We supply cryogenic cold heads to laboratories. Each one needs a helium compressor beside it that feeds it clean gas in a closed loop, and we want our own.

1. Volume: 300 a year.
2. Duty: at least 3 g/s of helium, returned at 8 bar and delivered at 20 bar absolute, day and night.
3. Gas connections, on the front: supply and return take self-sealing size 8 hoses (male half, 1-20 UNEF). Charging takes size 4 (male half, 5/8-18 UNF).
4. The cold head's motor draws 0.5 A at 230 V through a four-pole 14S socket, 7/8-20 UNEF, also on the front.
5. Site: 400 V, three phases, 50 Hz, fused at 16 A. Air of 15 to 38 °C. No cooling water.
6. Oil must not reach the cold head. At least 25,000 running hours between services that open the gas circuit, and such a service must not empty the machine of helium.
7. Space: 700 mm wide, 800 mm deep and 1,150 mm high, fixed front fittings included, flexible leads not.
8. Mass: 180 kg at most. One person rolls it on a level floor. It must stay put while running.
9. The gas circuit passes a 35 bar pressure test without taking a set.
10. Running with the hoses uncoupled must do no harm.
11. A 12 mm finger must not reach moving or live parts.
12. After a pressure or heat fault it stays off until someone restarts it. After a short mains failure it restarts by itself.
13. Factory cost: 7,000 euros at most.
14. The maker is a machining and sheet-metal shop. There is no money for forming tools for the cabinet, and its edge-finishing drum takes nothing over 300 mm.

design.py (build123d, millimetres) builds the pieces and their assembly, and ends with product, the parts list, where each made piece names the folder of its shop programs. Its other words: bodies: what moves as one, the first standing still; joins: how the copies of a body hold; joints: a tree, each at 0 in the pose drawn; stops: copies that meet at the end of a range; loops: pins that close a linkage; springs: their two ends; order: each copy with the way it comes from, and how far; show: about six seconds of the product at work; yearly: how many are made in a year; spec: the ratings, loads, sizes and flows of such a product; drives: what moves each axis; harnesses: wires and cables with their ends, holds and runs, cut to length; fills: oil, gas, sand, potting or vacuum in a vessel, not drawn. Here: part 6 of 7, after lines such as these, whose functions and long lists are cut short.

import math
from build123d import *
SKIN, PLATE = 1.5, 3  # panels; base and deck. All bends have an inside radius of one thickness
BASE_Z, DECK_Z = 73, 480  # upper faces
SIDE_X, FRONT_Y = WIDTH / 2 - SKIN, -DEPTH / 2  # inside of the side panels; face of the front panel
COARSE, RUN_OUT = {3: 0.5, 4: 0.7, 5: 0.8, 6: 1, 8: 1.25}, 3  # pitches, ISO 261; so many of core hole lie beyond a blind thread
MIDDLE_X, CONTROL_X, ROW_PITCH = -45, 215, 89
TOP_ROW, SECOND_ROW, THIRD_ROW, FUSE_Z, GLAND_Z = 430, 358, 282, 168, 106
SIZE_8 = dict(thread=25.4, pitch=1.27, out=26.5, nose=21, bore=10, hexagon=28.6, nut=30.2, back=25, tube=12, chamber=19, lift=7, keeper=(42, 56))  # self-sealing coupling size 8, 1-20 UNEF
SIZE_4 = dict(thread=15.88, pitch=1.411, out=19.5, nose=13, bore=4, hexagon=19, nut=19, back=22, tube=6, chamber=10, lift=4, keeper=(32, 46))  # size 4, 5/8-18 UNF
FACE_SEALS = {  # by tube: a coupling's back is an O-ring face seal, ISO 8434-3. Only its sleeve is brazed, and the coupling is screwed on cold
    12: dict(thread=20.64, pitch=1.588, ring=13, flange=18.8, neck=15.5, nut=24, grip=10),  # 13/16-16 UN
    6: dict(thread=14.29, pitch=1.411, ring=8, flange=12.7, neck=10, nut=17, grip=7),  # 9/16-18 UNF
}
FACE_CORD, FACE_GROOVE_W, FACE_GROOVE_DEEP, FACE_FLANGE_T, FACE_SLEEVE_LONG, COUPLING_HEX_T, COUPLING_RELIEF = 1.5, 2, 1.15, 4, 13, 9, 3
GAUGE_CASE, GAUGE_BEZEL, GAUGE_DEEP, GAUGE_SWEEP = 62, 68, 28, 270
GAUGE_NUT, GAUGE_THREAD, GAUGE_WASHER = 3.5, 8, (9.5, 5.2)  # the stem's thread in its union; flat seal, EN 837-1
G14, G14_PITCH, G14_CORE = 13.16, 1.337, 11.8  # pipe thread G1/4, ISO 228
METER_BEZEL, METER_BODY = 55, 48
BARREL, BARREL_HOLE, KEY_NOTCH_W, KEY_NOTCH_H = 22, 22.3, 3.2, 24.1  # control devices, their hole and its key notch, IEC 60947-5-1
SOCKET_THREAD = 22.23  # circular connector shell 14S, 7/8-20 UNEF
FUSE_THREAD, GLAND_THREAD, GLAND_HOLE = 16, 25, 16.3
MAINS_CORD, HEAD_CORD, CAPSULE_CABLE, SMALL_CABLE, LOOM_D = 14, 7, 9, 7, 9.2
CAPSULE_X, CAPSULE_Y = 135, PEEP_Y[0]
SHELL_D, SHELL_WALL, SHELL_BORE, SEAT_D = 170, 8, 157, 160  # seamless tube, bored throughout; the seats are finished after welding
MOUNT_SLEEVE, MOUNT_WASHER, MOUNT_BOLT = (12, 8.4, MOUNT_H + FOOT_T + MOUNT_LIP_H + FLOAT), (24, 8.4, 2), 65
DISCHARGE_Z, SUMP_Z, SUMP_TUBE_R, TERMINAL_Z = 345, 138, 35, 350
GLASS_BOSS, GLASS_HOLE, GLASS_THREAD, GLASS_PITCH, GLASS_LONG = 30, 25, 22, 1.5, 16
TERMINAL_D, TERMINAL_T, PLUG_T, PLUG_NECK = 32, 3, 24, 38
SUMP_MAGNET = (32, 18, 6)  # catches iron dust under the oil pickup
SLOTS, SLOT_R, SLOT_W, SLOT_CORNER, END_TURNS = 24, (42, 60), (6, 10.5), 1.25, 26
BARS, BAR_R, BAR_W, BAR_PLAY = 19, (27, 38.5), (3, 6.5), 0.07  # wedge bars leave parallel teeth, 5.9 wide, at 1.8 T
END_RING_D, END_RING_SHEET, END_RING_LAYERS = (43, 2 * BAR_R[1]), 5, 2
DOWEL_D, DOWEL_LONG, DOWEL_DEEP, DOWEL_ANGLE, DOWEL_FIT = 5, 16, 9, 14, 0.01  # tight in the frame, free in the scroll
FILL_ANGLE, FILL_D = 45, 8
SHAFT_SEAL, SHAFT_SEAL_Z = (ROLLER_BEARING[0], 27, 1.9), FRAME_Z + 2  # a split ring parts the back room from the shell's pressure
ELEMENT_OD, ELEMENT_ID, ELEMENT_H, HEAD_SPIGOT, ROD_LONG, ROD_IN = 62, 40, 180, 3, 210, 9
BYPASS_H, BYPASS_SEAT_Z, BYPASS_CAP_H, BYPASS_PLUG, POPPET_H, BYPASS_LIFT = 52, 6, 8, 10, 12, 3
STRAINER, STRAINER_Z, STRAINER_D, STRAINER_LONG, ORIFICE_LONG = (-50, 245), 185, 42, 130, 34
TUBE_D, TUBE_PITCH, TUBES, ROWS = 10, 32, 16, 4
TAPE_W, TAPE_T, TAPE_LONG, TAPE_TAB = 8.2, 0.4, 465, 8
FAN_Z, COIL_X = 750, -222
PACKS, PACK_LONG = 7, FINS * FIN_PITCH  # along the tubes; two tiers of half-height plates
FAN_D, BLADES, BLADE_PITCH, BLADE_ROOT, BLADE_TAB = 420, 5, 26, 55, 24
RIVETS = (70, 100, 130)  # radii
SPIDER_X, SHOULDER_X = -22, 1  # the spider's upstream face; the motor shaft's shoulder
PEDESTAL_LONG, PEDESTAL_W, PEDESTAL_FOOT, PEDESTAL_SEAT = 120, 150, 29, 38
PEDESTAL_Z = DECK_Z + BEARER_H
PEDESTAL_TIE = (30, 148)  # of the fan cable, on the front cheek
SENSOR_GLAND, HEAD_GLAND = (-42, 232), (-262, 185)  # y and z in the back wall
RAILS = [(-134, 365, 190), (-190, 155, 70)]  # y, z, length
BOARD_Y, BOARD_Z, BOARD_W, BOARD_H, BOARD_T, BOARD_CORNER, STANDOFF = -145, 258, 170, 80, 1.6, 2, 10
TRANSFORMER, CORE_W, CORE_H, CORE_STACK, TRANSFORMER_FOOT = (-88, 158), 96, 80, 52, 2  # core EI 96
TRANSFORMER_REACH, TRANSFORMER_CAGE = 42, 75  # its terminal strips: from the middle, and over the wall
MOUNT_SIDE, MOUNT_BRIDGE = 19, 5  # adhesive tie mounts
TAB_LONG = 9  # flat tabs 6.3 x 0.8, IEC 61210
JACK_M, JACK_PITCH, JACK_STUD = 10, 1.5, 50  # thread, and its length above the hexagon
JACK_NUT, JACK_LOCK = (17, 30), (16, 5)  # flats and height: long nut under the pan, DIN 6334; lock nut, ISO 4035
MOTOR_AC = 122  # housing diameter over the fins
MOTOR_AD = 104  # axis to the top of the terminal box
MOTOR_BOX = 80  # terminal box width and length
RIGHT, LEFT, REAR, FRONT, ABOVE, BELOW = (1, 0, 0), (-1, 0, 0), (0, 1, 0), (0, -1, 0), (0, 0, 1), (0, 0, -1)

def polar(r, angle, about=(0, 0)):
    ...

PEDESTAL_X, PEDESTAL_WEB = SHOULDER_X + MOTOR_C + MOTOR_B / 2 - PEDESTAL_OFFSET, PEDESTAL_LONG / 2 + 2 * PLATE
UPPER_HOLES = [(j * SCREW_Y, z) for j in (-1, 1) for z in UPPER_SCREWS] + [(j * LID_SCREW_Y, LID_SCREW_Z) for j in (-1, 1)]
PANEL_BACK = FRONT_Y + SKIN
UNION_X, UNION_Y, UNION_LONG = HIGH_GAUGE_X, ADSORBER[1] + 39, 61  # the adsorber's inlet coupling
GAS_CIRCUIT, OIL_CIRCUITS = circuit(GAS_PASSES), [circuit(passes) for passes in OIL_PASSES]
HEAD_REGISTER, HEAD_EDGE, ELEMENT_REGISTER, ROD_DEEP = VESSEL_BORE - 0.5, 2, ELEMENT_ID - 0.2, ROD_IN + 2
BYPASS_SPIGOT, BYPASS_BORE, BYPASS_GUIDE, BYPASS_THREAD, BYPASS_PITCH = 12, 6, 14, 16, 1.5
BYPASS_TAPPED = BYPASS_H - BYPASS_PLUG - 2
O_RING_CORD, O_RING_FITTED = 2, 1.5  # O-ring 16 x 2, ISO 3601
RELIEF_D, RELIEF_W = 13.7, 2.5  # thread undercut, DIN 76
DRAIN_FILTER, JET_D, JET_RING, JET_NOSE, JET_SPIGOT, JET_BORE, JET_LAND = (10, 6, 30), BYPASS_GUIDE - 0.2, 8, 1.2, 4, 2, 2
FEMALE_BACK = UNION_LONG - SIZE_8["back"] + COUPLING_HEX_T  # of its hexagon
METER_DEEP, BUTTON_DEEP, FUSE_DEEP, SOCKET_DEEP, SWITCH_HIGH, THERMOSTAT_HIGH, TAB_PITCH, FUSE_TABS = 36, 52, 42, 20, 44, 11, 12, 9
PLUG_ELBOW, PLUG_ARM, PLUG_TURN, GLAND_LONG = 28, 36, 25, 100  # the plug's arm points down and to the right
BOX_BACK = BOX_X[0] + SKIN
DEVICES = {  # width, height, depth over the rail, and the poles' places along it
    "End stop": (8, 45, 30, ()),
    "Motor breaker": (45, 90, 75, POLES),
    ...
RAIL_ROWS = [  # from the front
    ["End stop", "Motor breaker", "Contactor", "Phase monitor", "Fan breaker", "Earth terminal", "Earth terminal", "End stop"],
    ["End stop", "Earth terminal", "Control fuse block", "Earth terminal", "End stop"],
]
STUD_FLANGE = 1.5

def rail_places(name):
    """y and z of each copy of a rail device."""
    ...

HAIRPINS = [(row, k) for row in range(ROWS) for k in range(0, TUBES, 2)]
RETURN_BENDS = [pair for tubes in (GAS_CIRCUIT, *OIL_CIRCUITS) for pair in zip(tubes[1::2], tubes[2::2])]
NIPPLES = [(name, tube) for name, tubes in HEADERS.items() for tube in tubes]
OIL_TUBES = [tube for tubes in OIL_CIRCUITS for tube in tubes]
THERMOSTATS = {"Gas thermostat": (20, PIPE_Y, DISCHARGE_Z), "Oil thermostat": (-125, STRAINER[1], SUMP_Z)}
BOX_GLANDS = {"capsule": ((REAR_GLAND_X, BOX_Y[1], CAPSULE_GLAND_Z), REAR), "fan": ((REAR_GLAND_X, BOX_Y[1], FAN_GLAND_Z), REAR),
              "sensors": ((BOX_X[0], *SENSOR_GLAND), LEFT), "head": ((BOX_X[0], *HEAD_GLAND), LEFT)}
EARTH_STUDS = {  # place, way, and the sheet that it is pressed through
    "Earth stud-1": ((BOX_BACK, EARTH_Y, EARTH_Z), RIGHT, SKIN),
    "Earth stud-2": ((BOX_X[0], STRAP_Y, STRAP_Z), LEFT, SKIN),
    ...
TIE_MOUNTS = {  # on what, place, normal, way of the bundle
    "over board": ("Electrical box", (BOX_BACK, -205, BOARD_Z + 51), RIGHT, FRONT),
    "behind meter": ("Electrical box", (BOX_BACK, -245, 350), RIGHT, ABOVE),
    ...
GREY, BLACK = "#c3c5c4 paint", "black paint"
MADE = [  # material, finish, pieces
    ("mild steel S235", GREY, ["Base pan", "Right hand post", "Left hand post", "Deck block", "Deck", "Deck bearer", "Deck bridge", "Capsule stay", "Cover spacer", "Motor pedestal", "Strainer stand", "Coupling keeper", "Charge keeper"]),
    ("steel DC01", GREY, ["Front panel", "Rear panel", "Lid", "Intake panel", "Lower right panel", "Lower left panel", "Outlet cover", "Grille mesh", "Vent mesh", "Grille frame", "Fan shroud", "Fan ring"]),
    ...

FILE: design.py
STANDARD = {  # outside the capsule and the vessels, screws without a lock nut or serrated washer are set with threadlocker
    "CLINCH M6": ["Castor clinch nut", "Base clinch nut", "Floor clinch nut", "Coil clinch nut", "Stay clinch nut"],
    "CLINCH M5": ["Lid clinch nut", "Shroud clinch nut", "Baffle clinch nut", "Guard clinch nut", "Transformer clinch nut"], "CLINCH M4": ["Box clinch nut", "Fence clinch nut"],
    "ISO4762 M6x12": ["Castor screw", "Deck screw", "Pedestal screw", "Coil screw"], "ISO4762 M6x20": ["Vessel screw", "Stay screw"], "ISO4762 M6x25": ["Scroll screw", "Box screw", "Motor screw"],
    "ISO7380 M5x8": ["Shroud screw", "Baffle screw", "Transformer screw", "Corner screw", "Keeper screw"], "ISO7380 M5x10": ["Guard screw", "Pillar screw", "Clip screw", "Panel screw"], "ISO7380 M5x30": ["Outlet cover screw"],
    "ISO7380 M4x6": ["Rail screw", "Box cover screw"], "ISO7380 M4x8": ["Fence screw"], "ISO7380 M3x6": ["Board screw", "Thermostat screw"], "ISO4026 M5x10": ["Set screw"],
    f"ISO4017 M8x{MOUNT_BOLT}": ["Mount bolt"], "ISO7089 M6": ["Vessel washer", "Cooler washer", "Motor washer", "Stay washer"],
    "ISO7040 M8": ["Mount nut"], "ISO7040 M6": ["Motor nut"], "ISO7040 M5": ["Riser nut"], "ISO4032 M6": ["Element nut"], "ISO4032 M5": ["Earth nut"], f"ISO4035 M{JACK_M}": ["Levelling lock nut"],
    f"ISO2338 {DOWEL_D}x{DOWEL_LONG}": ["Dowel"], f"ROD M6x{ROD_LONG}": ["Tie rod"], f"RIVET 5x{PLATE + SKIN}": ["Rivet"],
    f"STANDOFF M3x{STANDOFF}": ["Board standoff"], "STUD M5x16": ["Earth stud"], "STUD M5x12": ["Riser stud"],
}


def thread(male, d, pitch, z0, z1):
    return {"male": male, "d": d, "pitch": pitch, "from": [0, 0, z0], "to": [0, 0, z1]}


def bought(name, material, finish, grams, *threads, **more):
    return {"bought": name, "material": material, "finish": finish, "grams": grams, **({"threads": list(threads)} if threads else {}), **more}


def back_thread(tube, z0, z1, male=True):
    return thread(male, FACE_SEALS[tube]["thread"], FACE_SEALS[tube]["pitch"], z0, z1)


def coupling_threads(size):
    return thread(True, size["thread"], size["pitch"], 0, size["out"] - 6), back_thread(size["tube"], -COUPLING_HEX_T - COUPLING_RELIEF, -size["back"])


JACK = "levelling foot M10 x 50, base 50, rubber pad, 350 kg"
CASTOR = "twin-wheel swivel castor with brake, steel fork, top plate 60 x 60, 2 x 50 x 16 nylon, 80 kg"
FAN_MOTOR = "IEC foot motor 63 B3, 0.18 kW, 1350 rpm, 230/400 V"
MAIN_BEARING = "cylindrical roller bearing NU206 C3, 30 x 62 x 16, 44 kN"
LOWER_BEARING = "deep groove ball bearing 6204 C4, open, 20 x 47 x 14, 13.5 kN"
UNIONS = {12: ("Union", 12, 30), 6: ("Small union", 7, 13)}  # by tube: name, grams of sleeve and nut
PIPE_CLIP, CLIP_NAMES = "P-clip {} mm, band 12 wide, rubber-lined steel, M5", {3: "Small clip", 12: "Clip", STRAINER_D: "Large clip"}
GAS_COUPLING, CHARGE_COUPLING = "self-sealing bulkhead coupling size 8, male, 1-20 UNEF, face seal back", "self-sealing bulkhead coupling size 4, male, 5/8-18 UNF, face seal back"
FEEDTHROUGH = "hermetic three-pin feedthrough terminal 600 V 25 A"
SIGHT_GLASS = "fused oil sight glass M22 x 1.5, 60 bar"
GAUGE = "panel pressure gauge 63, 0 to 40 bar, back entry G1/4"
RUN_BUTTON = "push button 22 mm, latching, 1 NO, lit green 24 V"
MAIN_SWITCH = "rotary cam switch 20 A 400 V, 3-pole, 0-1, single-hole mounting"
SWITCHGEAR = ("PA6-GF30 V0", "light grey plastic")
RAIL_NAMES = ("DIN rail", "Short DIN rail")

pieces = {name: {"folder": name.lower().replace(" ", "_"), "material": material, "finish": finish} for material, finish, names in MADE for name in names}
pieces["Separator head"]["threads"] = [thread(False, 6, COARSE[6], 0, ROD_DEEP)]
pieces["Bypass body"]["threads"] = pieces["Drain body"]["threads"] = [thread(False, BYPASS_THREAD, BYPASS_PITCH, BYPASS_H - O_RING_FITTED, BYPASS_TAPPED)]
pieces["Bypass cap"]["threads"] = [thread(True, BYPASS_THREAD, BYPASS_PITCH, -RELIEF_W, -BYPASS_PLUG)]
pieces["Drain cap"] = pieces["Bypass cap"]
pieces["Hairpin"]["set"] = True
pieces |= {name: {"bought": size} for size, names in STANDARD.items() for name in names}
pieces |= {
    "Castor plate": bought(CASTOR, "zinc steel", "zinc steel", 86),
    "Castor fork": bought(CASTOR, "zinc steel", "zinc steel", 80),
    "Castor wheel": bought(CASTOR, "PA6", "black plastic", 70),
    "Castor pedal": bought(CASTOR, "zinc steel", "zinc steel", 35),
    "Levelling stud": bought(JACK, "zinc steel", "zinc steel", 47, thread(True, JACK_M, JACK_PITCH, 0, JACK_STUD)),
    "Levelling base": bought(JACK, "PA6", "black plastic", 18),
    "Levelling nut": bought("long hexagon nut DIN 6334 M10 x 30, plain steel", "steel", GREY, 42, thread(False, JACK_M, JACK_PITCH, 0, JACK_NUT[1])),
    "Rubber mount": bought("compressor mounting grommet 40 x 48, for a 19 hole in 5 mm plate, 45 Shore A", "rubber CR", "black rubber", 62, flexible=True),
    "Mount sleeve": bought("grommet sleeve {} x {} x {}".format(*MOUNT_SLEEVE), "steel", "zinc steel", 22),
    "Mount washer": bought("large washer DIN 9021 8.4 x 24 x 2", "steel", "zinc steel", 6),
    "Main bearing outer ring": bought(MAIN_BEARING, "bearing steel 100Cr6", "ground steel", 84),
    "Main bearing inner ring": bought(MAIN_BEARING, "bearing steel 100Cr6", "ground steel", 116),
    "Lower bearing outer ring": bought(LOWER_BEARING, "bearing steel 100Cr6", "ground steel", 75),
    "Lower bearing inner ring": bought(LOWER_BEARING, "bearing steel 100Cr6", "ground steel", 32),
    "Drive bush": bought("wrapped composite bush 25 x 28 x 25", "steel-backed bronze", "bronze", 23),
    "Shaft circlip": bought("shaft circlip DIN 471 20 x 1.2, groove 19 x 1.3", "spring steel", "blackened steel", 1.3, flexible=True),
    "Bore circlip": bought("bore circlip DIN 472 47 x 1.75, groove 49.5 x 1.85", "spring steel", "blackened steel", 6.5, flexible=True),
    "Shaft seal ring": bought("rotary seal ring {} x {} x {}, scarf cut, carbon-filled PTFE".format(*SHAFT_SEAL), "PTFE", "black plastic", 0.5, flexible=True),
    "Capsule terminal": bought(FEEDTHROUGH, "steel", "steel", 35),
    "Terminal seal": bought(FEEDTHROUGH, "glass", "#2f5d50 plastic", 1),
    "Terminal pin": bought(FEEDTHROUGH, "stainless steel", "steel", 2),
    "Capsule plug": bought("moulded compressor terminal plug 600 V 25 A, 130 C", "PBT-GF30 V0", "black plastic", 50),
    "Winding protector": bought("star-point thermal protector 130 C 12 A, self-resetting", "steel", "steel", 8),
    "Sight glass": bought(SIGHT_GLASS, "steel", "zinc steel", 45, thread(True, GLASS_THREAD, GLASS_PITCH, 0, -10)),
    "Sight glass window": bought(SIGHT_GLASS, "glass", "clear", 3.5),
    "Glass sealing ring": bought("flat sealing ring DIN 7603 22 x 27 x 1.5, copper, for M22", "copper, annealed", "copper", 2.5),
    "Port sealing ring": bought("flat sealing ring DIN 7603 14 x 18 x 1.5, copper, for M14", "copper, annealed", "copper", 1.3),
    "Gauge sealing ring": bought("flat gauge sealing ring EN 837-1 5.2 x 9.5 x 1.5, copper, for G1/4", "copper, annealed", "copper", 0.7),
    **{f"{place} washer": bought("serrated lock washer DIN 6798 A 5.3", "spring steel", "zinc steel", 0.3) for place in ("Corner", "Panel")},
    **{f"{place} washer": bought("serrated lock washer DIN 6798 A 6.4", "spring steel", "zinc steel", 0.4) for place in ("Deck", "Pedestal")},
    "Sump magnet": bought("ferrite ring magnet {} x {} x {}, magnetised along".format(*SUMP_MAGNET), "ferrite", "dark grey plastic", 16),
    "Oil fill valve": bought("access valve with cap, 8 mm brazing socket", "brass", "brass", 25),
    "Priming valve": bought("access valve with cap, 12 mm brazing spigot", "brass", "brass", 35),  # the cores of both valves are out while they are brazed
    "Coalescing filter": bought("coalescing filter element 62 x 40 x 180, porous glass fibre", "glass fibre felt", "white", 80),
    "Element gasket": bought("filter element gasket 62 x 40 x 3, glass fibre felt, to 550 C", "glass fibre felt", "white", 1),  # the vessel is welded shut over it
    "Felt filter": bought("dust filter pad 107 x 10, porous glass fibre felt", "glass fibre felt", "white", 15),
    "Carbon filter bed": bought("activated carbon filter granules, porous, 1.6 litres", "activated carbon", "black", 780),
    **{f"{name} O-ring": {"bought": f"ORING {d}x{O_RING_CORD}", "material": "rubber FKM"} for name, d in (("Bypass", BYPASS_THREAD), ("Drain", BYPASS_THREAD), ("Jet", JET_RING))},
    "Drain filter": bought("porous sintered bronze filter tube {} x {} x {}, 40 um".format(*DRAIN_FILTER), "sintered bronze", "bronze", 8),
    "Oil strainer": bought("oil line strainer 42 x 130, 40 um, 12 mm brazing sockets, 45 bar", "copper", "copper", 260),
    "Oil check valve": bought("in-line check valve, opens at 0.5 bar, 8 mm brazing ends, 45 bar", "copper", "copper", 50),
    "Return check valve": bought("in-line check valve, opens at 0.05 bar, 12 mm brazing ends, 45 bar", "copper", "copper", 110),
    "Relief valve": bought("safety relief valve G1/4, set to 29.6 bar", "brass", "brass", 85, thread(True, G14, G14_PITCH, 0, -12)),
    "Pressure switch": bought("low-pressure switch G1/4, opens under 2.5 bar, 24 V 2 A", "brass", "black plastic", 70, thread(True, G14, G14_PITCH, 0, -12)),
    "High pressure switch": bought("high-pressure switch G1/4, opens over 26 bar, 24 V 2 A", "brass", "black plastic", 70, thread(True, G14, G14_PITCH, 0, -12)),
    "Unloading valve": bought("solenoid valve 2/2, open at rest, 24 V 8 W, 45 bar, 6 mm brazing sockets", "brass", "brass", 260),
    "Gas thermostat": bought("surface thermostat with screw flange, 100 C, normally closed, 250 V 10 A", "phenolic", "black plastic", 6),
    "Oil thermostat": bought("surface thermostat with screw flange, 65 C, normally closed, 250 V 10 A", "phenolic", "black plastic", 6),
    **{f"{name} band": bought(PIPE_CLIP.format(d), "zinc steel", "zinc steel", round(2.5 + 0.3 * d, 1), flexible=True) for d, name in CLIP_NAMES.items()},
    **{f"{name} liner": bought(PIPE_CLIP.format(d), "rubber NBR", "black rubber", round(0.2 + 0.1 * d, 1), flexible=True) for d, name in CLIP_NAMES.items()},
    "Coil seal": bought("self-adhesive sponge strip 35 x 20, 446 long", "foam", "dark grey plastic", 25),
    "Return bend": bought("copper return bend 10 x 32, socket ends", "copper", "copper", 15),
    "Turbulator": bought(f"twisted tape turbulator {TAPE_W} x {TAPE_T} x {TAPE_LONG}, half a turn in 22", "brass", "brass", 13),
    "Fan motor housing": bought(FAN_MOTOR, "aluminium", "grey paint", 2924),
    "Fan motor cowl": bought(FAN_MOTOR, "mild steel", "grey paint", 129),
    "Fan motor shaft": bought(FAN_MOTOR, "steel C45", "steel", 1247),
    "Gas coupling": bought(GAS_COUPLING, "steel", "zinc steel", 115, *coupling_threads(SIZE_8), inside="blackened steel"),
    "Coupling poppet": bought(GAS_COUPLING, "steel", "blackened steel", 5),
    "Female coupling": bought("self-sealing coupling size 8, female, union nut 1-20 UNEF, face seal back", "steel", "zinc steel", 150,
                              thread(False, SIZE_8["thread"], SIZE_8["pitch"], 8, SIZE_8["out"] - 3), back_thread(SIZE_8["tube"], FEMALE_BACK + COUPLING_RELIEF, UNION_LONG)),
    **{f"{name} sleeve": bought(f"face seal braze sleeve ISO 8434-3, tube {tube}", "steel", "steel", grams) for tube, (name, grams, _) in UNIONS.items()},
    **{f"{name} nut": bought(f"face seal tube nut ISO 8434-3, tube {tube}", "steel", "zinc steel", grams, back_thread(tube, -FACE_SEALS[tube]["grip"], 2, False)) for tube, (name, _, grams) in UNIONS.items()},
    **{f"{name} O-ring": {"bought": f"ORING {FACE_SEALS[tube]['ring']}x{FACE_CORD}", "material": "rubber FKM"} for tube, (name, *_) in UNIONS.items()},
    "Coupling nut": bought("jam nut 1-20 UNEF", "steel", "zinc steel", 13, thread(False, SIZE_8["thread"], SIZE_8["pitch"], 0, 6)),
    "Charge coupling": bought(CHARGE_COUPLING, "steel", "zinc steel", 45, *coupling_threads(SIZE_4), inside="blackened steel"),
    "Charge poppet": bought(CHARGE_COUPLING, "steel", "blackened steel", 2),
    "Charge coupling nut": bought("jam nut 5/8-18 UNF", "steel", "zinc steel", 5, thread(False, SIZE_4["thread"], SIZE_4["pitch"], 0, 5)),
    "Gauge case": bought(GAUGE, "stainless steel", "chrome", 130, thread(True, G14, G14_PITCH, -GAUGE_DEEP, -GAUGE_DEEP - 14)),
    "Gauge dial": bought(GAUGE, "aluminium", "white paint", 7),
    "Gauge pointer": bought(GAUGE, "aluminium", BLACK, 0.2),
    "Gauge window": bought(GAUGE, "glass", "clear", 13),
    "Gauge union": bought("gauge union, swivel nut G1/4 to 3 mm brazing socket", "brass", "brass", 17, thread(False, G14, G14_PITCH, 0, GAUGE_THREAD + 1)),
    "Gauge nut": bought("thin back nut G1/4", "brass", "brass", 3.4, thread(False, G14, G14_PITCH, 0, GAUGE_NUT)),
    "Run button body": bought(RUN_BUTTON, "zinc", "chrome", 45, thread(True, BARREL, 1, 0, -14)),
    "Run button": bought(RUN_BUTTON, "PC", "#12704a plastic", 3),
    "Run button nut": bought("panel nut M22 x 1", "brass", "chrome", 9, thread(False, BARREL, 1, 0, 5)),
    "Hour meter": bought("round hour meter 24 V 0.5 W", "ABS", "#3b3c40 plastic", 60, thread(True, METER_BODY, 1.5, 0, -20)),
    "Hour meter nut": bought("ring nut M48 x 1.5", "PA6", "black plastic", 7, thread(False, METER_BODY, 1.5, 0, 8)),
    "Main switch body": bought(MAIN_SWITCH, "PA6-GF30 V0", "black plastic", 140, thread(True, BARREL, 1, 0, 14)),
    "Main switch knob": bought(MAIN_SWITCH, "PA6", "black plastic", 14),
    "Main switch collar": bought("front ring nut M22 x 1", "aluminium", "aluminium", 25, thread(False, BARREL, 1, 0, 15)),
    "Mains gland": bought("cable gland M25 x 1.5 with spiral bend guard, cable 9 to 17 mm", "PA6", "#b5a88c plastic", 32, thread(True, GLAND_THREAD, 1.5, 0, -10)),
    "Mains gland nut": bought("gland locknut M25 x 1.5", "PA6", "grey plastic", 3, thread(False, GLAND_THREAD, 1.5, 0, 6)),
    "Cold head socket": bought("circular socket shell 14S, 4 poles, 500 V 13 A, jam nut mounting", "aluminium", "#8f8a6c paint", 25, thread(True, SOCKET_THREAD, 1.27, 0, 15)),
    "Socket nut": bought("jam nut 7/8-20 UNEF", "aluminium", "#8f8a6c paint", 4, thread(False, SOCKET_THREAD, 1.27, 0, 4)),
    "Cold head plug": bought("circular right-angle cable plug shell 14S, 4 poles, 500 V 13 A", "aluminium", "#8f8a6c paint", 35, thread(False, SOCKET_THREAD, 1.27, 6, 15)),
    "Fuse holder": bought("panel fuse holder 6.3 x 32 with fuse T630mA 250 V", "bakelite", "black plastic", 15, thread(True, FUSE_THREAD, 1.5, 0, -12)),
    "Fuse holder nut": bought("locknut M16 x 1.5", "PA6", "grey plastic", 1, thread(False, FUSE_THREAD, 1.5, 0, 4)),
    **{f"{place} gland": bought("cable gland M16 x 1.5, cable 6 to 10 mm", "PA6", "grey plastic", 7, thread(True, 16, 1.5, 0, -8)) for place in ("Capsule cable", "Sensor")},
    **{f"{place} gland": bought("cable gland M16 x 1.5, cable 4 to 8 mm", "PA6", "grey plastic", 7, thread(True, 16, 1.5, 0, -8)) for place in ("Box", "Deck")},
    **{f"{place} gland nut": bought("gland locknut M16 x 1.5", "PA6", "grey plastic", 1, thread(False, 16, 1.5, 0, 4)) for place in ("Box", "Deck")},
    "Box spacer": bought("spacer sleeve 14 x 6.6 x 12", "steel", "zinc steel", 11),
    **{name: bought(f"top hat rail 35 x 7.5, {long} long", "steel", "zinc steel", round(0.34 * long)) for name, (_, _, long) in zip(RAIL_NAMES, RAILS)},
    "Tie mount": bought("adhesive cable tie mount 19 x 19", "PA6", "white plastic", 1),
    "Weld stud": bought("earthing weld stud M5 x 16 with flange 13", "steel", "copper", 4, thread(True, 5, COARSE[5], STUD_FLANGE, 16)),
    "Fan guard": bought("welded wire basket guard for a 420 impeller, gaps 8 mm", "steel", "black paint", 615),
    "End stop": bought("rail end stop, screw clamp", "PA6", "grey plastic", 9),
    "Motor breaker": bought("motor protection circuit breaker 3-pole 6.3 to 10 A 400 V", *SWITCHGEAR, 290),
    "Contactor": bought("contactor 3-pole 25 A, coil 24 V DC", *SWITCHGEAR, 480),
    "Phase monitor": bought("phase sequence and phase loss relay 400 V, opens within 0.2 s", *SWITCHGEAR, 80),
    "Fan breaker": bought("motor protection circuit breaker 3-pole 0.55 to 0.8 A 400 V, phase-loss sensitive", *SWITCHGEAR, 260),
    "Control fuse block": bought("rail fuse holder 2-pole 10 x 38 with fuses aM 1 A 500 V", *SWITCHGEAR, 115),
    "Earth terminal": bought("rail earth terminal 4 mm2", "PA6 V0", "#7fae2e plastic", 20),
    "Control transformer": bought("control transformer EI 96 on feet, 160 VA, 400 V to 230 V and 20 V", "electrical steel", "dark grey paint", 2900),
}


# ======================================================================== Joins
def copies(name, last, first=1):
    return [f"{name}-{k}" for k in range(first, last + 1)]


def ones(*names):
    return [name if name[-1].isdigit() or name[0] == "@" else f"{name}-1" for name in names]


def joined(how, host, *others):
    return [[other, *ones(host), how] for other in ones(*others)]


def brazed(*line):
    return [[a, b, "solder"] for a, b in zip(ones(*line), ones(*line[1:]))]


def hairpin_of(row, k):
    return f"Hairpin-{HAIRPINS.index((row, k - k % 2)) + 1}"


POSTS = ["Right hand post-1", "Left hand post-1", "Right hand post-2", "Left hand post-2"]
SEPARATOR_STUBS = [*copies("Head stub", 3, 2), "Small stub-1", "Gauge stub-1"]  # the upright ones
SURGE_STUBS = [*copies("Head stub", 5, 4), "Bypass stub-1", "Small stub-2", "Gauge stub-2"]
END_RINGS = copies("Rotor end ring", 2 * END_RING_LAYERS)
RAIL_COPIES = [[f"{name}-{(sum(RAIL_ROWS[:n], []) + row[:k + 1]).count(name)}" for k, name in enumerate(row)] for n, row in enumerate(RAIL_ROWS)]

joins = [
    # frame: MIG; meshes, grille frame and keepers: spot welds
    *joined("weld", "Base pan", *POSTS, "Strainer stand", *copies("Levelling nut", 2)),
    *[[block, post, "weld"] for block, post in zip(copies("Deck block", 4), POSTS)],
    *joined("weld", "Grille mesh-1", "Intake panel", "Grille frame"),
    *joined("weld", "Outlet cover", "Grille mesh-2", *copies("Cover spacer", len(UPPER_HOLES))),
    *joined("weld", "Lower right panel", "Vent mesh-1"),
    *joined("weld", "Lower left panel", "Vent mesh-2"),
    *joined("glue", "Rear panel", "Foam pad"),
    *joined("weld", "Front panel", "Weld stud", *copies("Coupling keeper", 2), "Charge keeper"),
    *joined("weld", "Deck", *copies("Deck bearer", 2)),
    *joined("press", "Base pan", *copies("Castor clinch nut", 16), *copies("Base clinch nut", 6), *copies("Earth stud", 5, 3)),
    *joined("press", "Deck", "Riser stud", *copies("Stay clinch nut", 2)),
    *joined("press", "Lid", *copies("Lid clinch nut", 4)),
    # capsule
    *joined("weld", "Capsule shell", "Capsule foot", "Lower cap", "Upper cap", "Pipe boss-1", "Pipe boss-2", "Sight glass boss", "Terminal boss", "Terminal fence", "Oil baffle"),
    *joined("weld", "Terminal boss", "Capsule terminal"),
    *joined("weld", "Upper cap", "Lifting lug"),
    *joined("weld", "Capsule foot", "Weld stud-2"),
    *joined("press", "Terminal fence", *copies("Fence clinch nut", 2)),
    *joined("press", "Sight glass", "Sight glass window"),  # the steel shrinks on the fused glass
    *joined("magnet", "Lower cap", "Sump magnet"),
    *joined("press", "Capsule shell", "Stator core", "Main frame", "Lower bearing plate"),  # the heated shell shrinks on them
    *joined("glue", "Stator winding", "Winding protector", *copies("Slot liner", SLOTS), *copies("Slot wedge", SLOTS)),  # laced and varnished
    *joined("glue", "Stator core", *copies("Slot liner", SLOTS)),  # varnished
    *joined("press", "Capsule plug", *copies("Terminal pin", 3)),  # spring sockets, pushed on by hand
    *[[f"Terminal seal-{k}", metal, "press"] for k in (1, 2, 3) for metal in ("Capsule terminal-1", f"Terminal pin-{k}")],  # compression seals: the steel shrinks on the glass
    *[[bar, ring, "solder"] for bar in copies("Rotor bar", BARS) for ring in END_RINGS],  # silver-brazed
    *joined("press", "Crankshaft", "Rotor core", "Upper counterweight", "Lower counterweight"),  # heated and shrunk on
    *joined("press", "Crankshaft", "Oil pickup", "Main bearing inner ring", "Lower bearing inner ring"),
    *joined("press", "Main frame", "Main bearing outer ring", "Dowel-1", "Dowel-2"),
    *joined("press", "Orbiting scroll", "Drive bush"),
    *joined("press", "Fixed scroll", "Inlet tube", "Injection tube"),
    *brazed("Inlet tube", "Upper cap", "Injection tube"),
    *brazed("Capsule shell", "Oil fill pipe", "Oil fill valve"),
    # vessels: TIG; the shells' seams are fused through from one side, and those at the feet are capped with a fillet
    *joined("weld", "Vessel shell-1", "Vessel foot-1", "Separator head"),
    *joined("weld", "Separator head", "Head stub-1", *SEPARATOR_STUBS),
    *joined("weld", "Surge head", *SURGE_STUBS, "Small stub-3", "Dip tube"),
    *joined("weld", "Vessel shell-2", "Vessel foot-2", "Surge head"),
    *joined("weld", "Adsorber shell", "Vessel foot-3", "Adsorber head", "Pipe boss-3"),
    *joined("weld", "Vessel foot-3", "Bed spacer"),
    *joined("press", "Adsorber shell", *copies("Felt filter", 2)),  # soft pads, pushed in by hand
    # helium
    *brazed("Union sleeve-2", "Return check valve", "Return pipe", "Head stub-4"),
    *brazed("Dip tube", "Suction pipe", "Inlet tube"),

    *brazed("Pipe boss-1", "Hot gas pipe", hairpin_of(*GAS_CIRCUIT[0])),
    *brazed(hairpin_of(*GAS_CIRCUIT[-1]), "Cool gas pipe", "Head stub-1"),
    *brazed("Head stub-2", "Transfer pipe", "Union sleeve-4"),
    *brazed("Union sleeve-3", "Adsorber inlet pipe", "Pipe boss-3"),
    *brazed("Adsorber head", "Supply pipe", "Union sleeve-1"),
    *brazed("Head stub-3", "Bypass body", "Bypass pipe", "Bypass stub"),
    *joined("press", "Bypass poppet", "Bypass tip"),
    *brazed("Small stub-1", "Valve elbow-1", "Unloading valve", "Valve elbow-2", "Small stub-2"),
    *brazed("Small union sleeve", "Charge pipe", "Small stub-3"),
    *brazed("Gauge stub-2", "Low gauge line", "Gauge union-2"),
    *brazed("Gauge stub-1", "High gauge line", "Gauge union-1"),
    # oil
    *brazed("Sump tube", "Pipe boss-2", "Hot oil pipe", "Header reducer-1", "Inlet header", "Header plug-1"),
    *[join for k, (name, tube) in enumerate(NIPPLES, 1) for join in brazed(name, f"Header nipple-{k}", hairpin_of(*tube))],
    *brazed("Priming valve", "Header reducer-3", "Outlet header", "Header reducer-2", "Cool oil pipe", "Oil strainer", "Oil orifice", "Oil check valve", "Injection pipe", "Injection tube"),
    *brazed("Separator head", "Drain pipe", "Drain body", "Head stub-5"),
    *joined("press", "Drain orifice", "Drain filter"),
    *brazed("Thermostat saddle-1", "Hot gas pipe"),
    *brazed("Thermostat saddle-2", "Cool oil pipe"),
    # cooler: the tubes slide in loose and are then expanded into fins and tube sheets; the return bends are silver-brazed
    *[[hairpin_of(row, k), holder, "press"] for row, k in HAIRPINS for holder in (*copies("Fin pack", 2 * PACKS)[2 * k // TUBES::2], "Front tube sheet-1", "Rear tube sheet-1")],
    *[[f"Return bend-{n}", hairpin_of(*tube), "solder"] for n, pair in enumerate(RETURN_BENDS, 1) for tube in pair],
    *[[f"Turbulator-{n}", hairpin_of(*tube), "press"] for n, tube in enumerate(OIL_TUBES, 1)],
    *joined("press", "Front tube sheet", *copies("Shroud clinch nut", 3), *copies("Baffle clinch nut", 3), "Coil clinch nut-1", "Coil clinch nut-4"),
    *joined("press", "Rear tube sheet", *copies("Shroud clinch nut", 6, 4), *copies("Baffle clinch nut", 6, 4), *copies("Coil clinch nut", 3, 2)),
    *joined("glue", "Deck", "Coil seal-1"),
    *joined("glue", "Lid", "Coil seal-2"),
    *joined("weld", "Fan shroud", "Fan ring"),
    *joined("press", "Fan shroud", *copies("Guard clinch nut", 4)),
    *joined("weld", "Fan hub", "Fan spider"),
    # electrical box
    *joined("press", "Electrical box", *copies("Floor clinch nut", 4), *copies("Box clinch nut", 8), *copies("Transformer clinch nut", 4), *copies("Board standoff", 6), *copies("Earth stud", 2)),
    *joined("glue", "Box cover", "Cover pane"),
    *[[f"Tie mount-{k}", f"{host}-1", "glue"] for k, (host, *_) in enumerate(TIE_MOUNTS.values(), 1)],
    *[[device, f"{rail}-1", "clamp"] for rail, row in zip(RAIL_NAMES, RAIL_COPIES) for device in (row[0], row[-1])],
    *[[f"Gauge window-{k}", f"Gauge case-{k}", "crimp"] for k in (1, 2)],
]


# ======================================================================== Order of assembly
def first(*names):
    return {"put": ones(*names)}


def put(way, travel, *names):
    return {"put": ones(*names), "from": list(way), "travel": travel}


def led(path, *names):
    return {"put": ones(*names), "path": [list(move) for move in path]}


def group(name, *steps):
    return {"group": name, "steps": list(steps)}


def parts_of(k, *names):
    return [f"{name}-{k}" for name in names]


def clipped(name, *numbers):
    return [{"put": parts_of(k, f"{name} band", f"{name} liner"), "in_place": "opened"} for k in numbers]


def cornered(right, left):
    return [put(way, 15, name) for way, k in ((RIGHT, right), (LEFT, left)) for name in parts_of(k, "Corner washer", "Corner screw")]


def sleeved(way, name, k):
    """Nut and sleeve go onto a pipe's end from that way; the nut is slid back while the sleeve is brazed."""
    return [group(f"{name.lower()} {k}", first(f"{name} nut-{k}"), put(way, 25, f"{name} sleeve-{k}")), put(way, 15, f"@{name.lower()} {k}")]


def coupled(way, name, k, *coupling):
    """Once the sleeve is cold."""
    return [put(way, 15, f"{name} O-ring-{k}"), put(way, 15, *coupling)]


def oil_line(k, header_name, pipe_name, *top):
    """A header and its pipe are brazed together on the bench."""
    return group(f"oil line {k}", first(header_name), put(FRONT, 15, *[f"Header nipple-{n}" for n, (name, _) in enumerate(NIPPLES, 1) if name == header_name]),
                 *[put(ABOVE, 15, name) for name in top], put(BELOW, 15, f"Header reducer-{k}"), put(BELOW, 15, pipe_name))


FROM_BEHIND = [(0, 0, 25), (0, 100, 0)]
frame_steps = [
    first("Base pan"), put(BELOW, 40, *copies("Levelling nut", 2)),
    put(ABOVE, 10, *copies("Castor clinch nut", 16)), put(BELOW, 40, *copies("Base clinch nut", 6), *copies("Earth stud", 5, 3)),
    put(ABOVE, 50, *POSTS, "Strainer stand"), put(ABOVE, 560, *copies("Deck block", 4)),
    put(ABOVE, 30, *copies("Clip pillar", 2), "Short pillar"), put(BELOW, 45, *copies("Pillar screw", 3)),
]
capsule_steps = [
    group("stator", first("Stator core"), put(ABOVE, 100, *copies("Slot liner", SLOTS)), put(ABOVE, 100, *copies("Slot wedge", SLOTS)),  # the inserter draws in wedges and coils together
          {"put": ["Stator winding-1"], "in_place": "wound"}, put(ABOVE, 10, "Winding protector")),
    group("rotor", first("Rotor core"), put(ABOVE, 110, *copies("Rotor bar", BARS)),
          *[put(BELOW, 15, ring) for ring in reversed(END_RINGS[:END_RING_LAYERS])], *[put(ABOVE, 15, ring) for ring in END_RINGS[END_RING_LAYERS:]]),
    group("crank", first("Crankshaft"), put(BELOW, 200, "Main bearing inner ring"),  # the bearing is separable; the bare shaft stands with its collar on the anvil
          put(ABOVE, 45, "Upper counterweight"), put(BELOW, 20, "Oil pickup"), {"put": ["Shaft seal ring-1"], "in_place": "opened"}),
    group("running gear", first("Main frame"), put(ABOVE, 75, "Main bearing outer ring"), put(ABOVE, 15, "Dowel-1", "Dowel-2"),
          put(ABOVE, 320, "@crank"), put(BELOW, 220, "@rotor"), put(BELOW, 120, "Lower counterweight")),
    group("lower bearing", first("Lower bearing plate"), put(ABOVE, 25, "Lower bearing outer ring", "Lower bearing inner ring"), put(ABOVE, 10, "Bore circlip")),
    group("orbiter", first("Orbiting scroll"), put(BELOW, 30, "Drive bush")),
    group("crown", first("Upper cap"), put(ABOVE, 10, "Lifting lug")),
    group("sump", first("Lower cap"), put(ABOVE, 50, "Sump magnet")),
    group("fence", first("Terminal fence"), put(LEFT, 40, *copies("Fence clinch nut", 2))),
    group("foot", first("Capsule foot"), put(ABOVE, 10, "Weld stud-2")),
    group("capsule", first("Capsule shell"), put(BELOW, 30, "@foot"), put(REAR, 10, "Pipe boss-1", "Pipe boss-2"), put(RIGHT, 25, "Sight glass boss"),
          put(RIGHT, 25, "Terminal boss"), put(RIGHT, 30, "@fence"), led([(0, -10, 0), (0, 0, 120)], "Oil baffle"),
          put((*polar(1, FILL_ANGLE), 0), 20, "Oil fill pipe"), put(RIGHT, 20, "Oil fill valve"),
          led([(-30, 0, 0), (0, 0, 120)], "Capsule terminal", *copies("Terminal seal", 3), *copies("Terminal pin", 3)),  # once the weldment's seats are bored
          put(BELOW, 230, "@stator"), put(ABOVE, 350, "@running gear"), put(BELOW, 100, "@lower bearing"), put(BELOW, 80, "Shaft circlip"),
          led([(0, -15, 0), (0, 0, -60)], "Sump tube"), put(BELOW, 30, "@sump"),
          put(ABOVE, 60, "Oldham ring"), put(ABOVE, 75, "@orbiter"), put(ABOVE, 40, "Fixed scroll"), put(ABOVE, 60, *copies("Scroll screw", 6)),
          put(ABOVE, 50, "Check spring"), put(ABOVE, 35, "Check disc"), put(ABOVE, 30, "@crown"), put(ABOVE, 40, "Inlet tube", "Injection tube"),
          put(RIGHT, 15, "Glass sealing ring"), put(RIGHT, 15, "Sight glass", "Sight glass window"),
          put(BELOW, 50, *copies("Rubber mount", 4)), put(BELOW, 55, *copies("Mount sleeve", 4))),
    put(ABOVE, 950, "@capsule"), put(BELOW, 100, *copies("Mount bolt", 4)),
    put(ABOVE, 20, "Mount washer-1", *copies("Mount washer", 4, 3)), led([(0, 0, 15), (0, 40, 0)], "Mount washer-2"),
    put(ABOVE, 20, "Mount nut-1", *copies("Mount nut", 4, 3)), led([(0, 0, 12), (0, 40, 0)], "Mount nut-2"),
]
castor_steps = [  # until then the frame stands on a trestle
    *[put(BELOW, 40, *parts_of(k, "Castor plate", "Castor fork", "Castor wheel", "Castor pedal")) for k in range(1, 5)],
    put(BELOW, 80, *copies("Castor screw", 16)),
    *[group(f"levelling foot {k}", first(*parts_of(k, "Levelling stud", "Levelling base")), put(ABOVE, 55, f"Levelling lock nut-{k}")) for k in (1, 2)],
    *[put(BELOW, 55, f"@levelling foot {k}") for k in (1, 2)],
]
vessel_steps = [
    group("drain", first("Drain body"), put(LEFT, 15, "Drain pipe")),
    group("bypass", first("Bypass body"), put(RIGHT, 15, "Bypass pipe")),
    group("element", first("Separator head"), put(REAR, 10, "Head stub-1"), put(ABOVE, 10, *SEPARATOR_STUBS),
          put(ABOVE, 300, "@drain"), put(ABOVE, 40, "@bypass"), put(ABOVE, 70, "Valve elbow-1"),  # the bare head is welded, brazed and washed before the element goes on
          put(BELOW, 20, "Tie rod"), *[put(BELOW, 260, name) for name in ("Element gasket-2", "Coalescing filter", "Element sleeve")],
          *[put(BELOW, 80, name) for name in ("Element gasket-1", "Element cap", *copies("Element nut", 2))]),
    group("separator", first("Vessel foot-1"), put(ABOVE, 10, "Vessel shell-1"), put(ABOVE, 270, "@element"), put(RIGHT, 100, "Unloading valve"), put(RIGHT, 60, "Valve elbow-2")),
    group("surge vessel", first("Vessel foot-2"), put(ABOVE, 10, "Vessel shell-2"), put(ABOVE, 10, "Surge head"),
          put(ABOVE, 290, "Dip tube"), put(ABOVE, 40, *SURGE_STUBS), put(FRONT, 15, "Small stub-3")),
    put(ABOVE, 950, "@surge vessel"), put(ABOVE, 950, "@separator"), put(ABOVE, 25, *copies("Vessel washer", 4)), put(ABOVE, 25, *copies("Vessel screw", 4)),
    group("transfer line", first("Transfer pipe"), *sleeved(REAR, "Union", 4), *coupled(REAR, "Union", 4, "Female coupling")),
    group("return line", first("Return pipe"), put(FRONT, 15, "Return check valve"), *sleeved(FRONT, "Union", 2), *coupled(FRONT, "Union", 2, "Gas coupling-2", "Coupling poppet-2")),
    group("charge line", first("Charge pipe"), *sleeved(FRONT, "Small union", 1), *coupled(FRONT, "Small union", 1, "Charge coupling", "Charge poppet")),
    put(FRONT, 15, "@charge line"),
    *[put(ABOVE, 700, name) for name in ("@transfer line", "High gauge line", "Low gauge line")],
    put(FRONT, 15, *copies("Gauge union", 2)), put(FRONT, 15, *copies("Gauge sealing ring", 2)),
]
box_steps = [
    group("electrics", first("Electrical box"), led([(0, 0, 25), (130, 0, 0)], *copies("Floor clinch nut", 4)),
          put(LEFT, 20, *copies("Box clinch nut", 8), *copies("Transformer clinch nut", 4), *copies("Board standoff", 6), "Earth stud-1", *copies("Tie mount", 4, 3)),
          put(REAR, 15, "Capsule cable gland", "Box gland-1", "Tie mount-8"), put(FRONT, 15, *copies("Box gland nut", 2)), put(LEFT, 20, "Sensor gland"), put(RIGHT, 15, "Box gland nut-3"),
          put(RIGHT, 130, *RAIL_NAMES, "Control board", "Earth stud-2"), put(RIGHT, 130, *copies("Rail screw", 4), *copies("Board screw", 6)),
          *[put(FRONT, 270, device) for device in reversed(RAIL_COPIES[0])], *[led([(0, 75, 0), (130, 0, 0)], device) for device in RAIL_COPIES[1]],  # they snap on from the open side
          put(LEFT, 20, "Earth nut-2"), put(RIGHT, 130, "Earth nut-1", *copies("Tie mount", 2)),
          put(RIGHT, 130, "Control transformer"), put(RIGHT, 130, *copies("Transformer screw", 4))),
    put(ABOVE, 20, *copies("Box spacer", 4), *copies("Earth nut", 4, 3), *copies("Earth nut", 7, 6)), put(ABOVE, 950, "@electrics"), put(BELOW, 60, *copies("Box screw", 4)),
    put(LEFT, 20, "Box gland-2"), led([(120, 0, 0), (0, 20, 0), (40, 0, 0)], "Box gland nut-4"), put(ABOVE, 700, "@return line"),
]
cooler_steps = [
    group("deck", first("Deck"), put(ABOVE, 30, *copies("Deck bearer", 2)), put(REAR, 15, "Riser stud"), put(BELOW, 30, *copies("Stay clinch nut", 2)),
          put(BELOW, 30, "Clip pillar-3", *copies("Gauge line hanger", 2), "Tie mount-10", "Deck bridge"),
          put(ABOVE, 50, *copies("Pillar screw", 6, 4), *copies("Deck washer", 8, 5)), put(ABOVE, 60, *copies("Deck screw", 8, 5))),
    put(ABOVE, 620, "@deck"), put(ABOVE, 20, *copies("Deck washer", 4)), put(ABOVE, 20, *copies("Deck screw", 4)),
    put(ABOVE, 50, "Capsule stay"), put(ABOVE, 50, *copies("Stay washer", 2)), put(ABOVE, 60, *copies("Stay screw", 2)), put(ABOVE, 950, "Suction pipe"),
    *clipped("Clip", 3, 4), *clipped("Small clip", 1, 2), led([(0, 0, 25), (0, -130, 0)], "Clip screw-3"), led([(0, 0, -35), (0, -320, 0)], *copies("Clip screw", 6, 4)),
    group("shroud", first("Fan shroud"), put(RIGHT, 15, "Fan ring"), put(LEFT, 10, *copies("Guard clinch nut", 4))),
    group("cooler", first("Front tube sheet"), *[put(REAR, 70, pack) for pack in copies("Fin pack", 2 * PACKS)], put(REAR, 10, "Rear tube sheet"), put(LEFT, 10, *copies("Shroud clinch nut", 6)),
          put(RIGHT, 10, *copies("Baffle clinch nut", 6)), put(ABOVE, 10, *copies("Coil clinch nut", 4)),
          put(FRONT, 500, *copies("Hairpin", len(HAIRPINS))), put(REAR, 500, *copies("Turbulator", len(OIL_TUBES))), put(REAR, 20, *copies("Return bend", len(RETURN_BENDS))),
          put(RIGHT, 30, "@shroud"), put(RIGHT, 20, *copies("Shroud screw", 6)), put(LEFT, 10, *copies("Air baffle", 2)), put(LEFT, 40, *copies("Baffle screw", 6))),
    put(ABOVE, 550, "@cooler"), put(BELOW, 30, *copies("Cooler washer", 4)), put(BELOW, 30, *copies("Coil screw", 4)),
    oil_line(1, "Inlet header", "Hot oil pipe", "Header plug"), oil_line(2, "Outlet header", "Cool oil pipe", "Header reducer-3", "Priming valve"),
    *[put(REAR, 130, name) for name in ("Cool gas pipe", "@oil line 2", "Hot gas pipe", "@oil line 1")],
    put(LEFT, 100, "Coil seal-1"),  # pushed under the fins once the brazed joints are cold
    led([(0, 0, 12), (0, 90, 0)], "Oil strainer"), put(ABOVE, 300, "Oil orifice"), put(ABOVE, 300, "Oil check valve"), put(ABOVE, 300, "Injection pipe"),
    group("poppet", first("Bypass poppet"), put(BELOW, 15, "Bypass tip")),
    group("jet", first("Drain orifice"), put(ABOVE, 10, "Drain filter"), put(BELOW, 10, "Jet O-ring")),
    *[led([(0, 0, 49), (0, 220, 0)], name) for name in ("@poppet", "Bypass spring", "@jet")],  # once the brazed joints are cold
    *[led([(0, 0, 14), (aside, 220, 0)], f"{place} {part}") for place, aside in (("Bypass", 20), ("Drain", 0)) for part in ("O-ring", "cap")],
    led(FROM_BEHIND, *copies("Thermostat saddle", 2)), led(FROM_BEHIND, *THERMOSTATS), led(FROM_BEHIND, *copies("Thermostat screw", 4)),
    *clipped("Clip", 1, 2, 5), led(FROM_BEHIND, *copies("Clip screw", 2)), put(FRONT, 15, "Riser nut"), *clipped("Large clip", 1), led([(-60, 0, 0), (0, 100, 0)], "Clip screw-7"),
    *[led([(0, 0, 13), (0, -5, 0), (-100, 0, 0)], name) for name in ("Port sealing ring-1", "Relief valve")],
    *[led([(0, 0, 13), (0, 10, 0), (-100, 0, 0)], name) for name in ("Port sealing ring-3", "High pressure switch")],
    *[led([(0, 0, 14), (0, 180, 0)], name) for name in ("Port sealing ring-2", "Pressure switch")], put(RIGHT, 20, "Capsule plug"),
    group("impeller", first("Fan hub"), put(ABOVE, 15, "Set screw"), put(LEFT, 15, "Fan spider"), put(LEFT, 15, *copies("Fan blade", BLADES)), put(LEFT, 15, *copies("Rivet", BLADES * len(RIVETS)))),
    group("fan", first("Motor pedestal"), put(RIGHT, 10, "Tie mount-9"), put(ABOVE, 10, "Fan motor housing", "Fan motor cowl", "Fan motor shaft"), put(FRONT, 30, "Motor nut-1", "Motor nut-4"),
          put(REAR, 30, "Motor nut-2", "Motor nut-3"), put(BELOW, 25, *copies("Motor washer", 4)), put(BELOW, 30, *copies("Motor screw", 4)), put(LEFT, 40, "Fan guard"), put(LEFT, 30, "@impeller")),
    led([(0, 0, 1), (75, 0, 0), (0, 0, 550)], "@fan"), put(ABOVE, 20, *copies("Pedestal washer", 4)), put(ABOVE, 20, *copies("Pedestal screw", 4)),
    put(ABOVE, 30, "Deck gland"), put(BELOW, 30, "Deck gland nut"), put(RIGHT, 20, *copies("Guard screw", 4)),
]
front_steps = [
    group("front", first("Front panel"), put(REAR, 40, *copies("Coupling keeper", 2), "Charge keeper", "Weld stud"), put(FRONT, 60, "Run button body", "Run button"), put(FRONT, 50, "Hour meter", "Mains gland", "Fuse holder"),
          put(REAR, 60, "Run button nut", "Hour meter nut", "Mains gland nut", "Fuse holder nut", "Main switch body", "Cold head socket", *copies("Tie mount", 7, 5)),
          put(REAR, 20, "Earth nut-5"), put(FRONT, 20, "Main switch collar", "Socket nut"), put(FRONT, 35, "Main switch knob")),
    put(FRONT, 80, "@front"), *cornered(1, 4), put(ABOVE, 560, *copies("Keeper screw", 4)), put(FRONT, 30, "Coupling nut-2", "Charge coupling nut"),
    *[led([(0, 0, -115), (0, 30, 0), (-400, 0, 0)], *copies(name, 2)) for name in ("Gauge clamp", "Gauge nut")],
    *[put(FRONT, 50, *parts_of(k, "Gauge case", "Gauge dial", "Gauge pointer", "Gauge window")) for k in (1, 2)],
    group("supply line", first("Adsorber head"), put(ABOVE, 15, "Supply pipe"), *sleeved(FRONT, "Union", 1)),  # brazed before the head meets the spring
    group("adsorber", first("Vessel foot-3"), put(ABOVE, 10, "Bed spacer"), put(ABOVE, 40, "Adsorber shell"), put(REAR, 10, "Pipe boss-3"), put(REAR, 15, "Adsorber inlet pipe"), *sleeved(FRONT, "Union", 3),
          *[put(ABOVE, 270, name) for name in ("Bed screen-1", "Felt filter-1")], {"put": ["Carbon filter bed-1"], "in_place": "poured"},
          *[put(ABOVE, 270, name) for name in ("Felt filter-2", "Bed screen-2", "Bed spring", "@supply line")],
          *[step for k in (1, 3) for step in coupled(FRONT, "Union", k, *parts_of(k, "Gas coupling", "Coupling poppet"))]),  # after the closing weld
    led([(0, 56, 0), (-220, 0, 0)], "@adsorber"), put(FRONT, 30, "Coupling nut-1"),
    *[led([(0, 0, 25), (0, -20, 0), (-160, 0, 0)], name) for name in parts_of(5, "Vessel washer", "Vessel screw")],
    *[led([(0, 0, 25), (-60, 0, 0)], name) for name in parts_of(6, "Vessel washer", "Vessel screw")],
]
cover_steps = [
    put(RIGHT, 70, "Terminal cover"), put(RIGHT, 70, *copies("Fence screw", 2)),
    group("glazed cover", first("Box cover"), put(LEFT, 10, "Cover pane")),
    led([(1, 0, 0), (0, 30, 0), (40, 0, 0)], "@glazed cover"), put(RIGHT, 40, *copies("Box cover screw", 4)),
    group("rear", first("Rear panel"), put(FRONT, 40, "Foam pad")),
    put(REAR, 40, "@rear"), *cornered(2, 3),
    group("lid", first("Lid"), put(LEFT, 10, *copies("Lid clinch nut", 2)), put(RIGHT, 10, *copies("Lid clinch nut", 4, 3)), put(BELOW, 30, "Coil seal-2")),
    group("intake", first("Intake panel"), put(RIGHT, 10, "Grille mesh-1"), put(RIGHT, 10, "Grille frame")),
    group("outlet", first("Outlet cover"), put(RIGHT, 30, "Grille mesh-2", *copies("Cover spacer", len(UPPER_HOLES)))),
    group("right vent", first("Lower right panel"), put(LEFT, 10, "Vent mesh-1")),
    group("left vent", first("Lower left panel"), put(RIGHT, 10, "Vent mesh-2")),
    put(ABOVE, 35, "@lid"), put(RIGHT, 20, "@intake"), put(RIGHT, 20, "@right vent"), put(RIGHT, 20, *copies("Panel washer", 12)), put(RIGHT, 20, *copies("Panel screw", 12)),
    put(LEFT, 20, "@outlet"), put(LEFT, 30, "@left vent"), put(LEFT, 40, *copies("Panel washer", 24, 13)), put(LEFT, 40, *copies("Panel screw", 16, 13), *copies("Outlet cover screw", len(UPPER_HOLES))),
    put(FRONT, 20, "Cold head plug"),
]


# ======================================================================== Wiring
# Supply: 400 V 3~ 50 Hz 8.6 A and earth, by the mains cord to the main switch and the earth stud; the site fuses it at 16 A.
# Capsule motor, 7.9 A: main switch, motor breaker, contactor, capsule cable 4 x 1.5; a protector lies in its star point.
#   The shell runs at up to 85 C and trips at 100 C: the plug is good for 130 C, and its silicone cable for 180 C.
# Fan motor, 0.6 A: contactor, fan breaker (overload, stall and phase loss; reset by hand), fan cable 4 x 0.75.
# Phase monitor: behind the motor breaker, so that a trip also opens the safety chain.
# Transformer, 400 V 0.4 A: main switch, control fuses; each secondary is fused where it enters the board.
#   One end of the 230 V winding is earthed: neutral and bond share a twin ferrule there.
# Cold head, 230 V 0.5 A: transformer, board J5, fuse, head relay, J6, head feed 4 x 0.75, plug pair, panel fuse, socket pin 1, cold head lead;
#   the two windings return by pins 2 and 3, the second through the board's capacitor and resistor.
# Control, 24 V DC 0.8 A: transformer's 20 V, board J1, fuse and bridge. The chain run button (front loom, J2), phase monitor
#   (starter loom, J3), low and high pressure switches, gas and oil thermostats (sensor loom, J4) feeds the run and head relays. The run relay
#   feeds the contactor's coil (J3), the unloading valve (J4), the hour meter and the button's lamp (J2).
#   The relays get one start pulse, 10 s after the button is pressed or the supply returns, and then hold themselves. After a trip
#   they stay off, and the first dark lamp names the link, until the button is released and pressed again.
#   A dip is no trip: if the phase monitor opens or the 24 V sag under 17 V, the timer drops the relays and begins its 10 s anew.
# Earth: stud, box, rails and their terminals; straps lead on to the base pan, the front panel and the capsule;
#   serrated washers join the deck and the covers to the frame.
PHASES = (("L1", "brown"), ("L2", "black"), ("L3", "grey"))
HEAD_CORES = (("HEAD_L", "brown"), ("N", "grey"), ("HEAD_B", "black"))
EARTH = "green-yellow"
MAINS_AMPS, CAPSULE_AMPS, FAN_AMPS, CONTROL_AMPS, HEAD_AMPS = 8.6, 7.9, 0.6, 0.4, 0.5
CORD_COIL, CORD_RADII, CORD_TURNS = (15, -510), (185, 120), 2.25
HANK, HANK_ANGLE, HANK_LONG, HANK_RADII, HANK_TURNS = (60, -480), 50, 45, (85, 49), 4
SWITCH_TERMINAL_Y, STRIP_Y = FRONT_Y + 50, FRONT_Y + 35


def terminal(name, side, deep=30, poles=None, copy=1):
    """Ferrules in the upper (side 1) or lower face of a rail device; poles are measured along the rail from its middle."""
    _, high, _, own = DEVICES[name]
    y, z = rail_places(name)[copy - 1]
    return cages(f"{name}-{copy}", [(BOX_BACK + deep, y + pole, z + side * high / 2) for pole in poles or own], (0, 0, side))


def cages(on, points, out):
    middle = [sum(axis) / len(points) for axis in zip(*points)]
    return {"on": on, "by": "ferrule", "at": middle, "out": list(out), "pins": {str(k): list(point) for k, point in enumerate(points, 1)}}


def winding(side, *poles):
    """The transformer's primary lies below (side -1), its secondaries above."""
    y, z = TRANSFORMER
    return cages("Control transformer-1", [(BOX_BACK + TRANSFORMER_CAGE, y + pole, z + side * TRANSFORMER_REACH) for pole in poles], (0, 0, side))


def header(ref):
    return {"board": "Control board-1", "ref": ref}


def spades(on, root, out, pitch=TAB_PITCH):
    return end(on, "spade 6.3", Vector(root) + Vector(out) * TAB_LONG, out, row=list(RIGHT), pitch=pitch)


def ring(stud, out):
    point, way, _ = EARTH_STUDS[stud]
    return {"on": stud, "by": "ring M5", "at": list(point), "out": list(out), "row": list(way)}


def tied(to, point, along):
    return {"tie": to, "at": list(point), "along": list(along)}


def on_mount(name, d=SMALL_CABLE):
    _, point, normal, along = TIE_MOUNTS[name]
    return tied(f"Tie mount-{list(TIE_MOUNTS).index(name) + 1}", Vector(point) + Vector(normal) * (MOUNT_BRIDGE + d / 2), along)


def fork(point, along):
    return {"at": list(point), "along": list(along)}


def signal(net, a, b, amps=0.05):
    return [net, a, b, f"0.5 mm2 {'white' if net == 'GND' else 'blue'} 600 V", amps]


def end(on, by, point, out, **more):
    return {"on": f"{on}-1", "by": by, "at": list(point), "out": list(out), **more}


def switch_terminal(side):
    return end("Main switch body", "ferrule", (CONTROL_X, SWITCH_TERMINAL_Y, THIRD_ROW + side * 24), (0, 0, side), row=list(RIGHT), pitch=12)


def stripped(point, along):
    return {"by": "strip", "at": list(point), "along": list(along)}


def plug_pair(out, other):
    """One half of the 600 V plug pair at which the front panel parts from the head feed."""
    return {"by": "Mini-Fit 2x2", "at": [5, FEED_Y, HEAD_GLAND[1]], "out": list(out), "mates": f"{other}.plug"}


def gripped(by, point, along):
    return {"by": by, "at": list(point), "along": list(along)}


def free_end(way):
    """The cord's far end, at the last of its points."""
    return {"by": "open", "at": way[-1], "out": list((Vector(way[-2]) - Vector(way[-1])).normalized())}


def coiled(centre, radii, turns, z, start=0, stretch=0, angle=0):
    """Points of a flat clockwise spiral, drawn out along the angle."""
    count = round(12 * turns)
    rings = [(radii[0] + (radii[1] - radii[0]) * k / count, math.radians(start - 30 * k)) for k in range(count + 1)]
    return [[*polar(r * math.sin(a), angle + 90, polar((r + stretch) * math.cos(a), angle, centre)), z] for r, a in rings]


def phase_wires(net, a, b, size, amps, count=3, grade="600 V"):
    return [[phase + net, f"{a}.{k}", f"{b}.{k}", f"{size} mm2 {colour} {grade}", amps] for k, (phase, colour) in enumerate(PHASES[-count:], 1)]


def power_cable(kind, d, net, a, b, amps):
    cores = [[phase + net, str(k), str(k), colour, amps] for k, (phase, colour) in enumerate(PHASES, 1)]
    return {"kind": kind, "d": d, "from": a, "to": b, "cores": cores + [["PE", "4", "4", EARTH]]}


def head_cable(kind, a, b, live):
    cores = [[live if k == 1 else net, str(k), str(k), colour, HEAD_AMPS] for k, (net, colour) in enumerate(HEAD_CORES, 1)]
    return {"kind": kind, "d": HEAD_CORD, "from": a, "to": b, "cores": cores + [["PE", "4", "4", EARTH]]}


def in_gland(name, out):
    """A point on the axis of a gland of the box, so far outside its wall, and the way inward."""
    point, way = BOX_GLANDS[name]
    return Vector(point) + Vector(way) * out, -Vector(way)


cord_way = [[CONTROL_X, FRONT_Y - GLAND_LONG - 50, GLAND_Z - 16], [CONTROL_X - 5, CORD_COIL[1], 35], *coiled(CORD_COIL, CORD_RADII, CORD_TURNS, MAINS_CORD / 2)[1:]]
(LEAD_X, LEAD_Z), LEAD_Y, LEAD_OUT = polar(PLUG_ARM, PLUG_TURN - 90, (MIDDLE_X, SECOND_ROW)), FRONT_Y - PLUG_ELBOW, polar(1, PLUG_TURN - 90)
lead_way = [[LEAD_X + 12, LEAD_Y, THIRD_ROW], [LEAD_X + 5, LEAD_Y, FUSE_Z], [LEAD_X - 20, LEAD_Y, 70], [LEAD_X + 10, LEAD_Y - 25, 28],
            *coiled(HANK, HANK_RADII, HANK_TURNS, MAINS_CORD + HEAD_CORD / 2, 20, HANK_LONG, HANK_ANGLE)]
PLUG_OUTLET = (CAPSULE_X + SHELL_D / 2 + TERMINAL_T + PLUG_T / 2, CAPSULE_Y, TERMINAL_Z - PLUG_NECK)
FAN_ENTRY = (SHOULDER_X + 0.14 * MOTOR_AC + 0.62 * MOTOR_BOX, -MOTOR_BOX / 2 - 3, FAN_Z + (MOTOR_AD + MOTOR_AC / 2) / 2 - 4)
FAN_TIE = (PEDESTAL_X + PEDESTAL_TIE[0], -(PEDESTAL_W + SMALL_CABLE) / 2, PEDESTAL_Z + PEDESTAL_TIE[1])
BOX_WIRED, FRONT_WIRED = "Transformer screw-4", "Corner screw-4"
LOOM_Z = DECK_Z - PLATE - LOOM_D / 2
FEED_Y = PANEL_BACK + MOUNT_BRIDGE + SMALL_CABLE / 2

INNER_PIN_X = CAPSULE_X + SHELL_D / 2 - 13
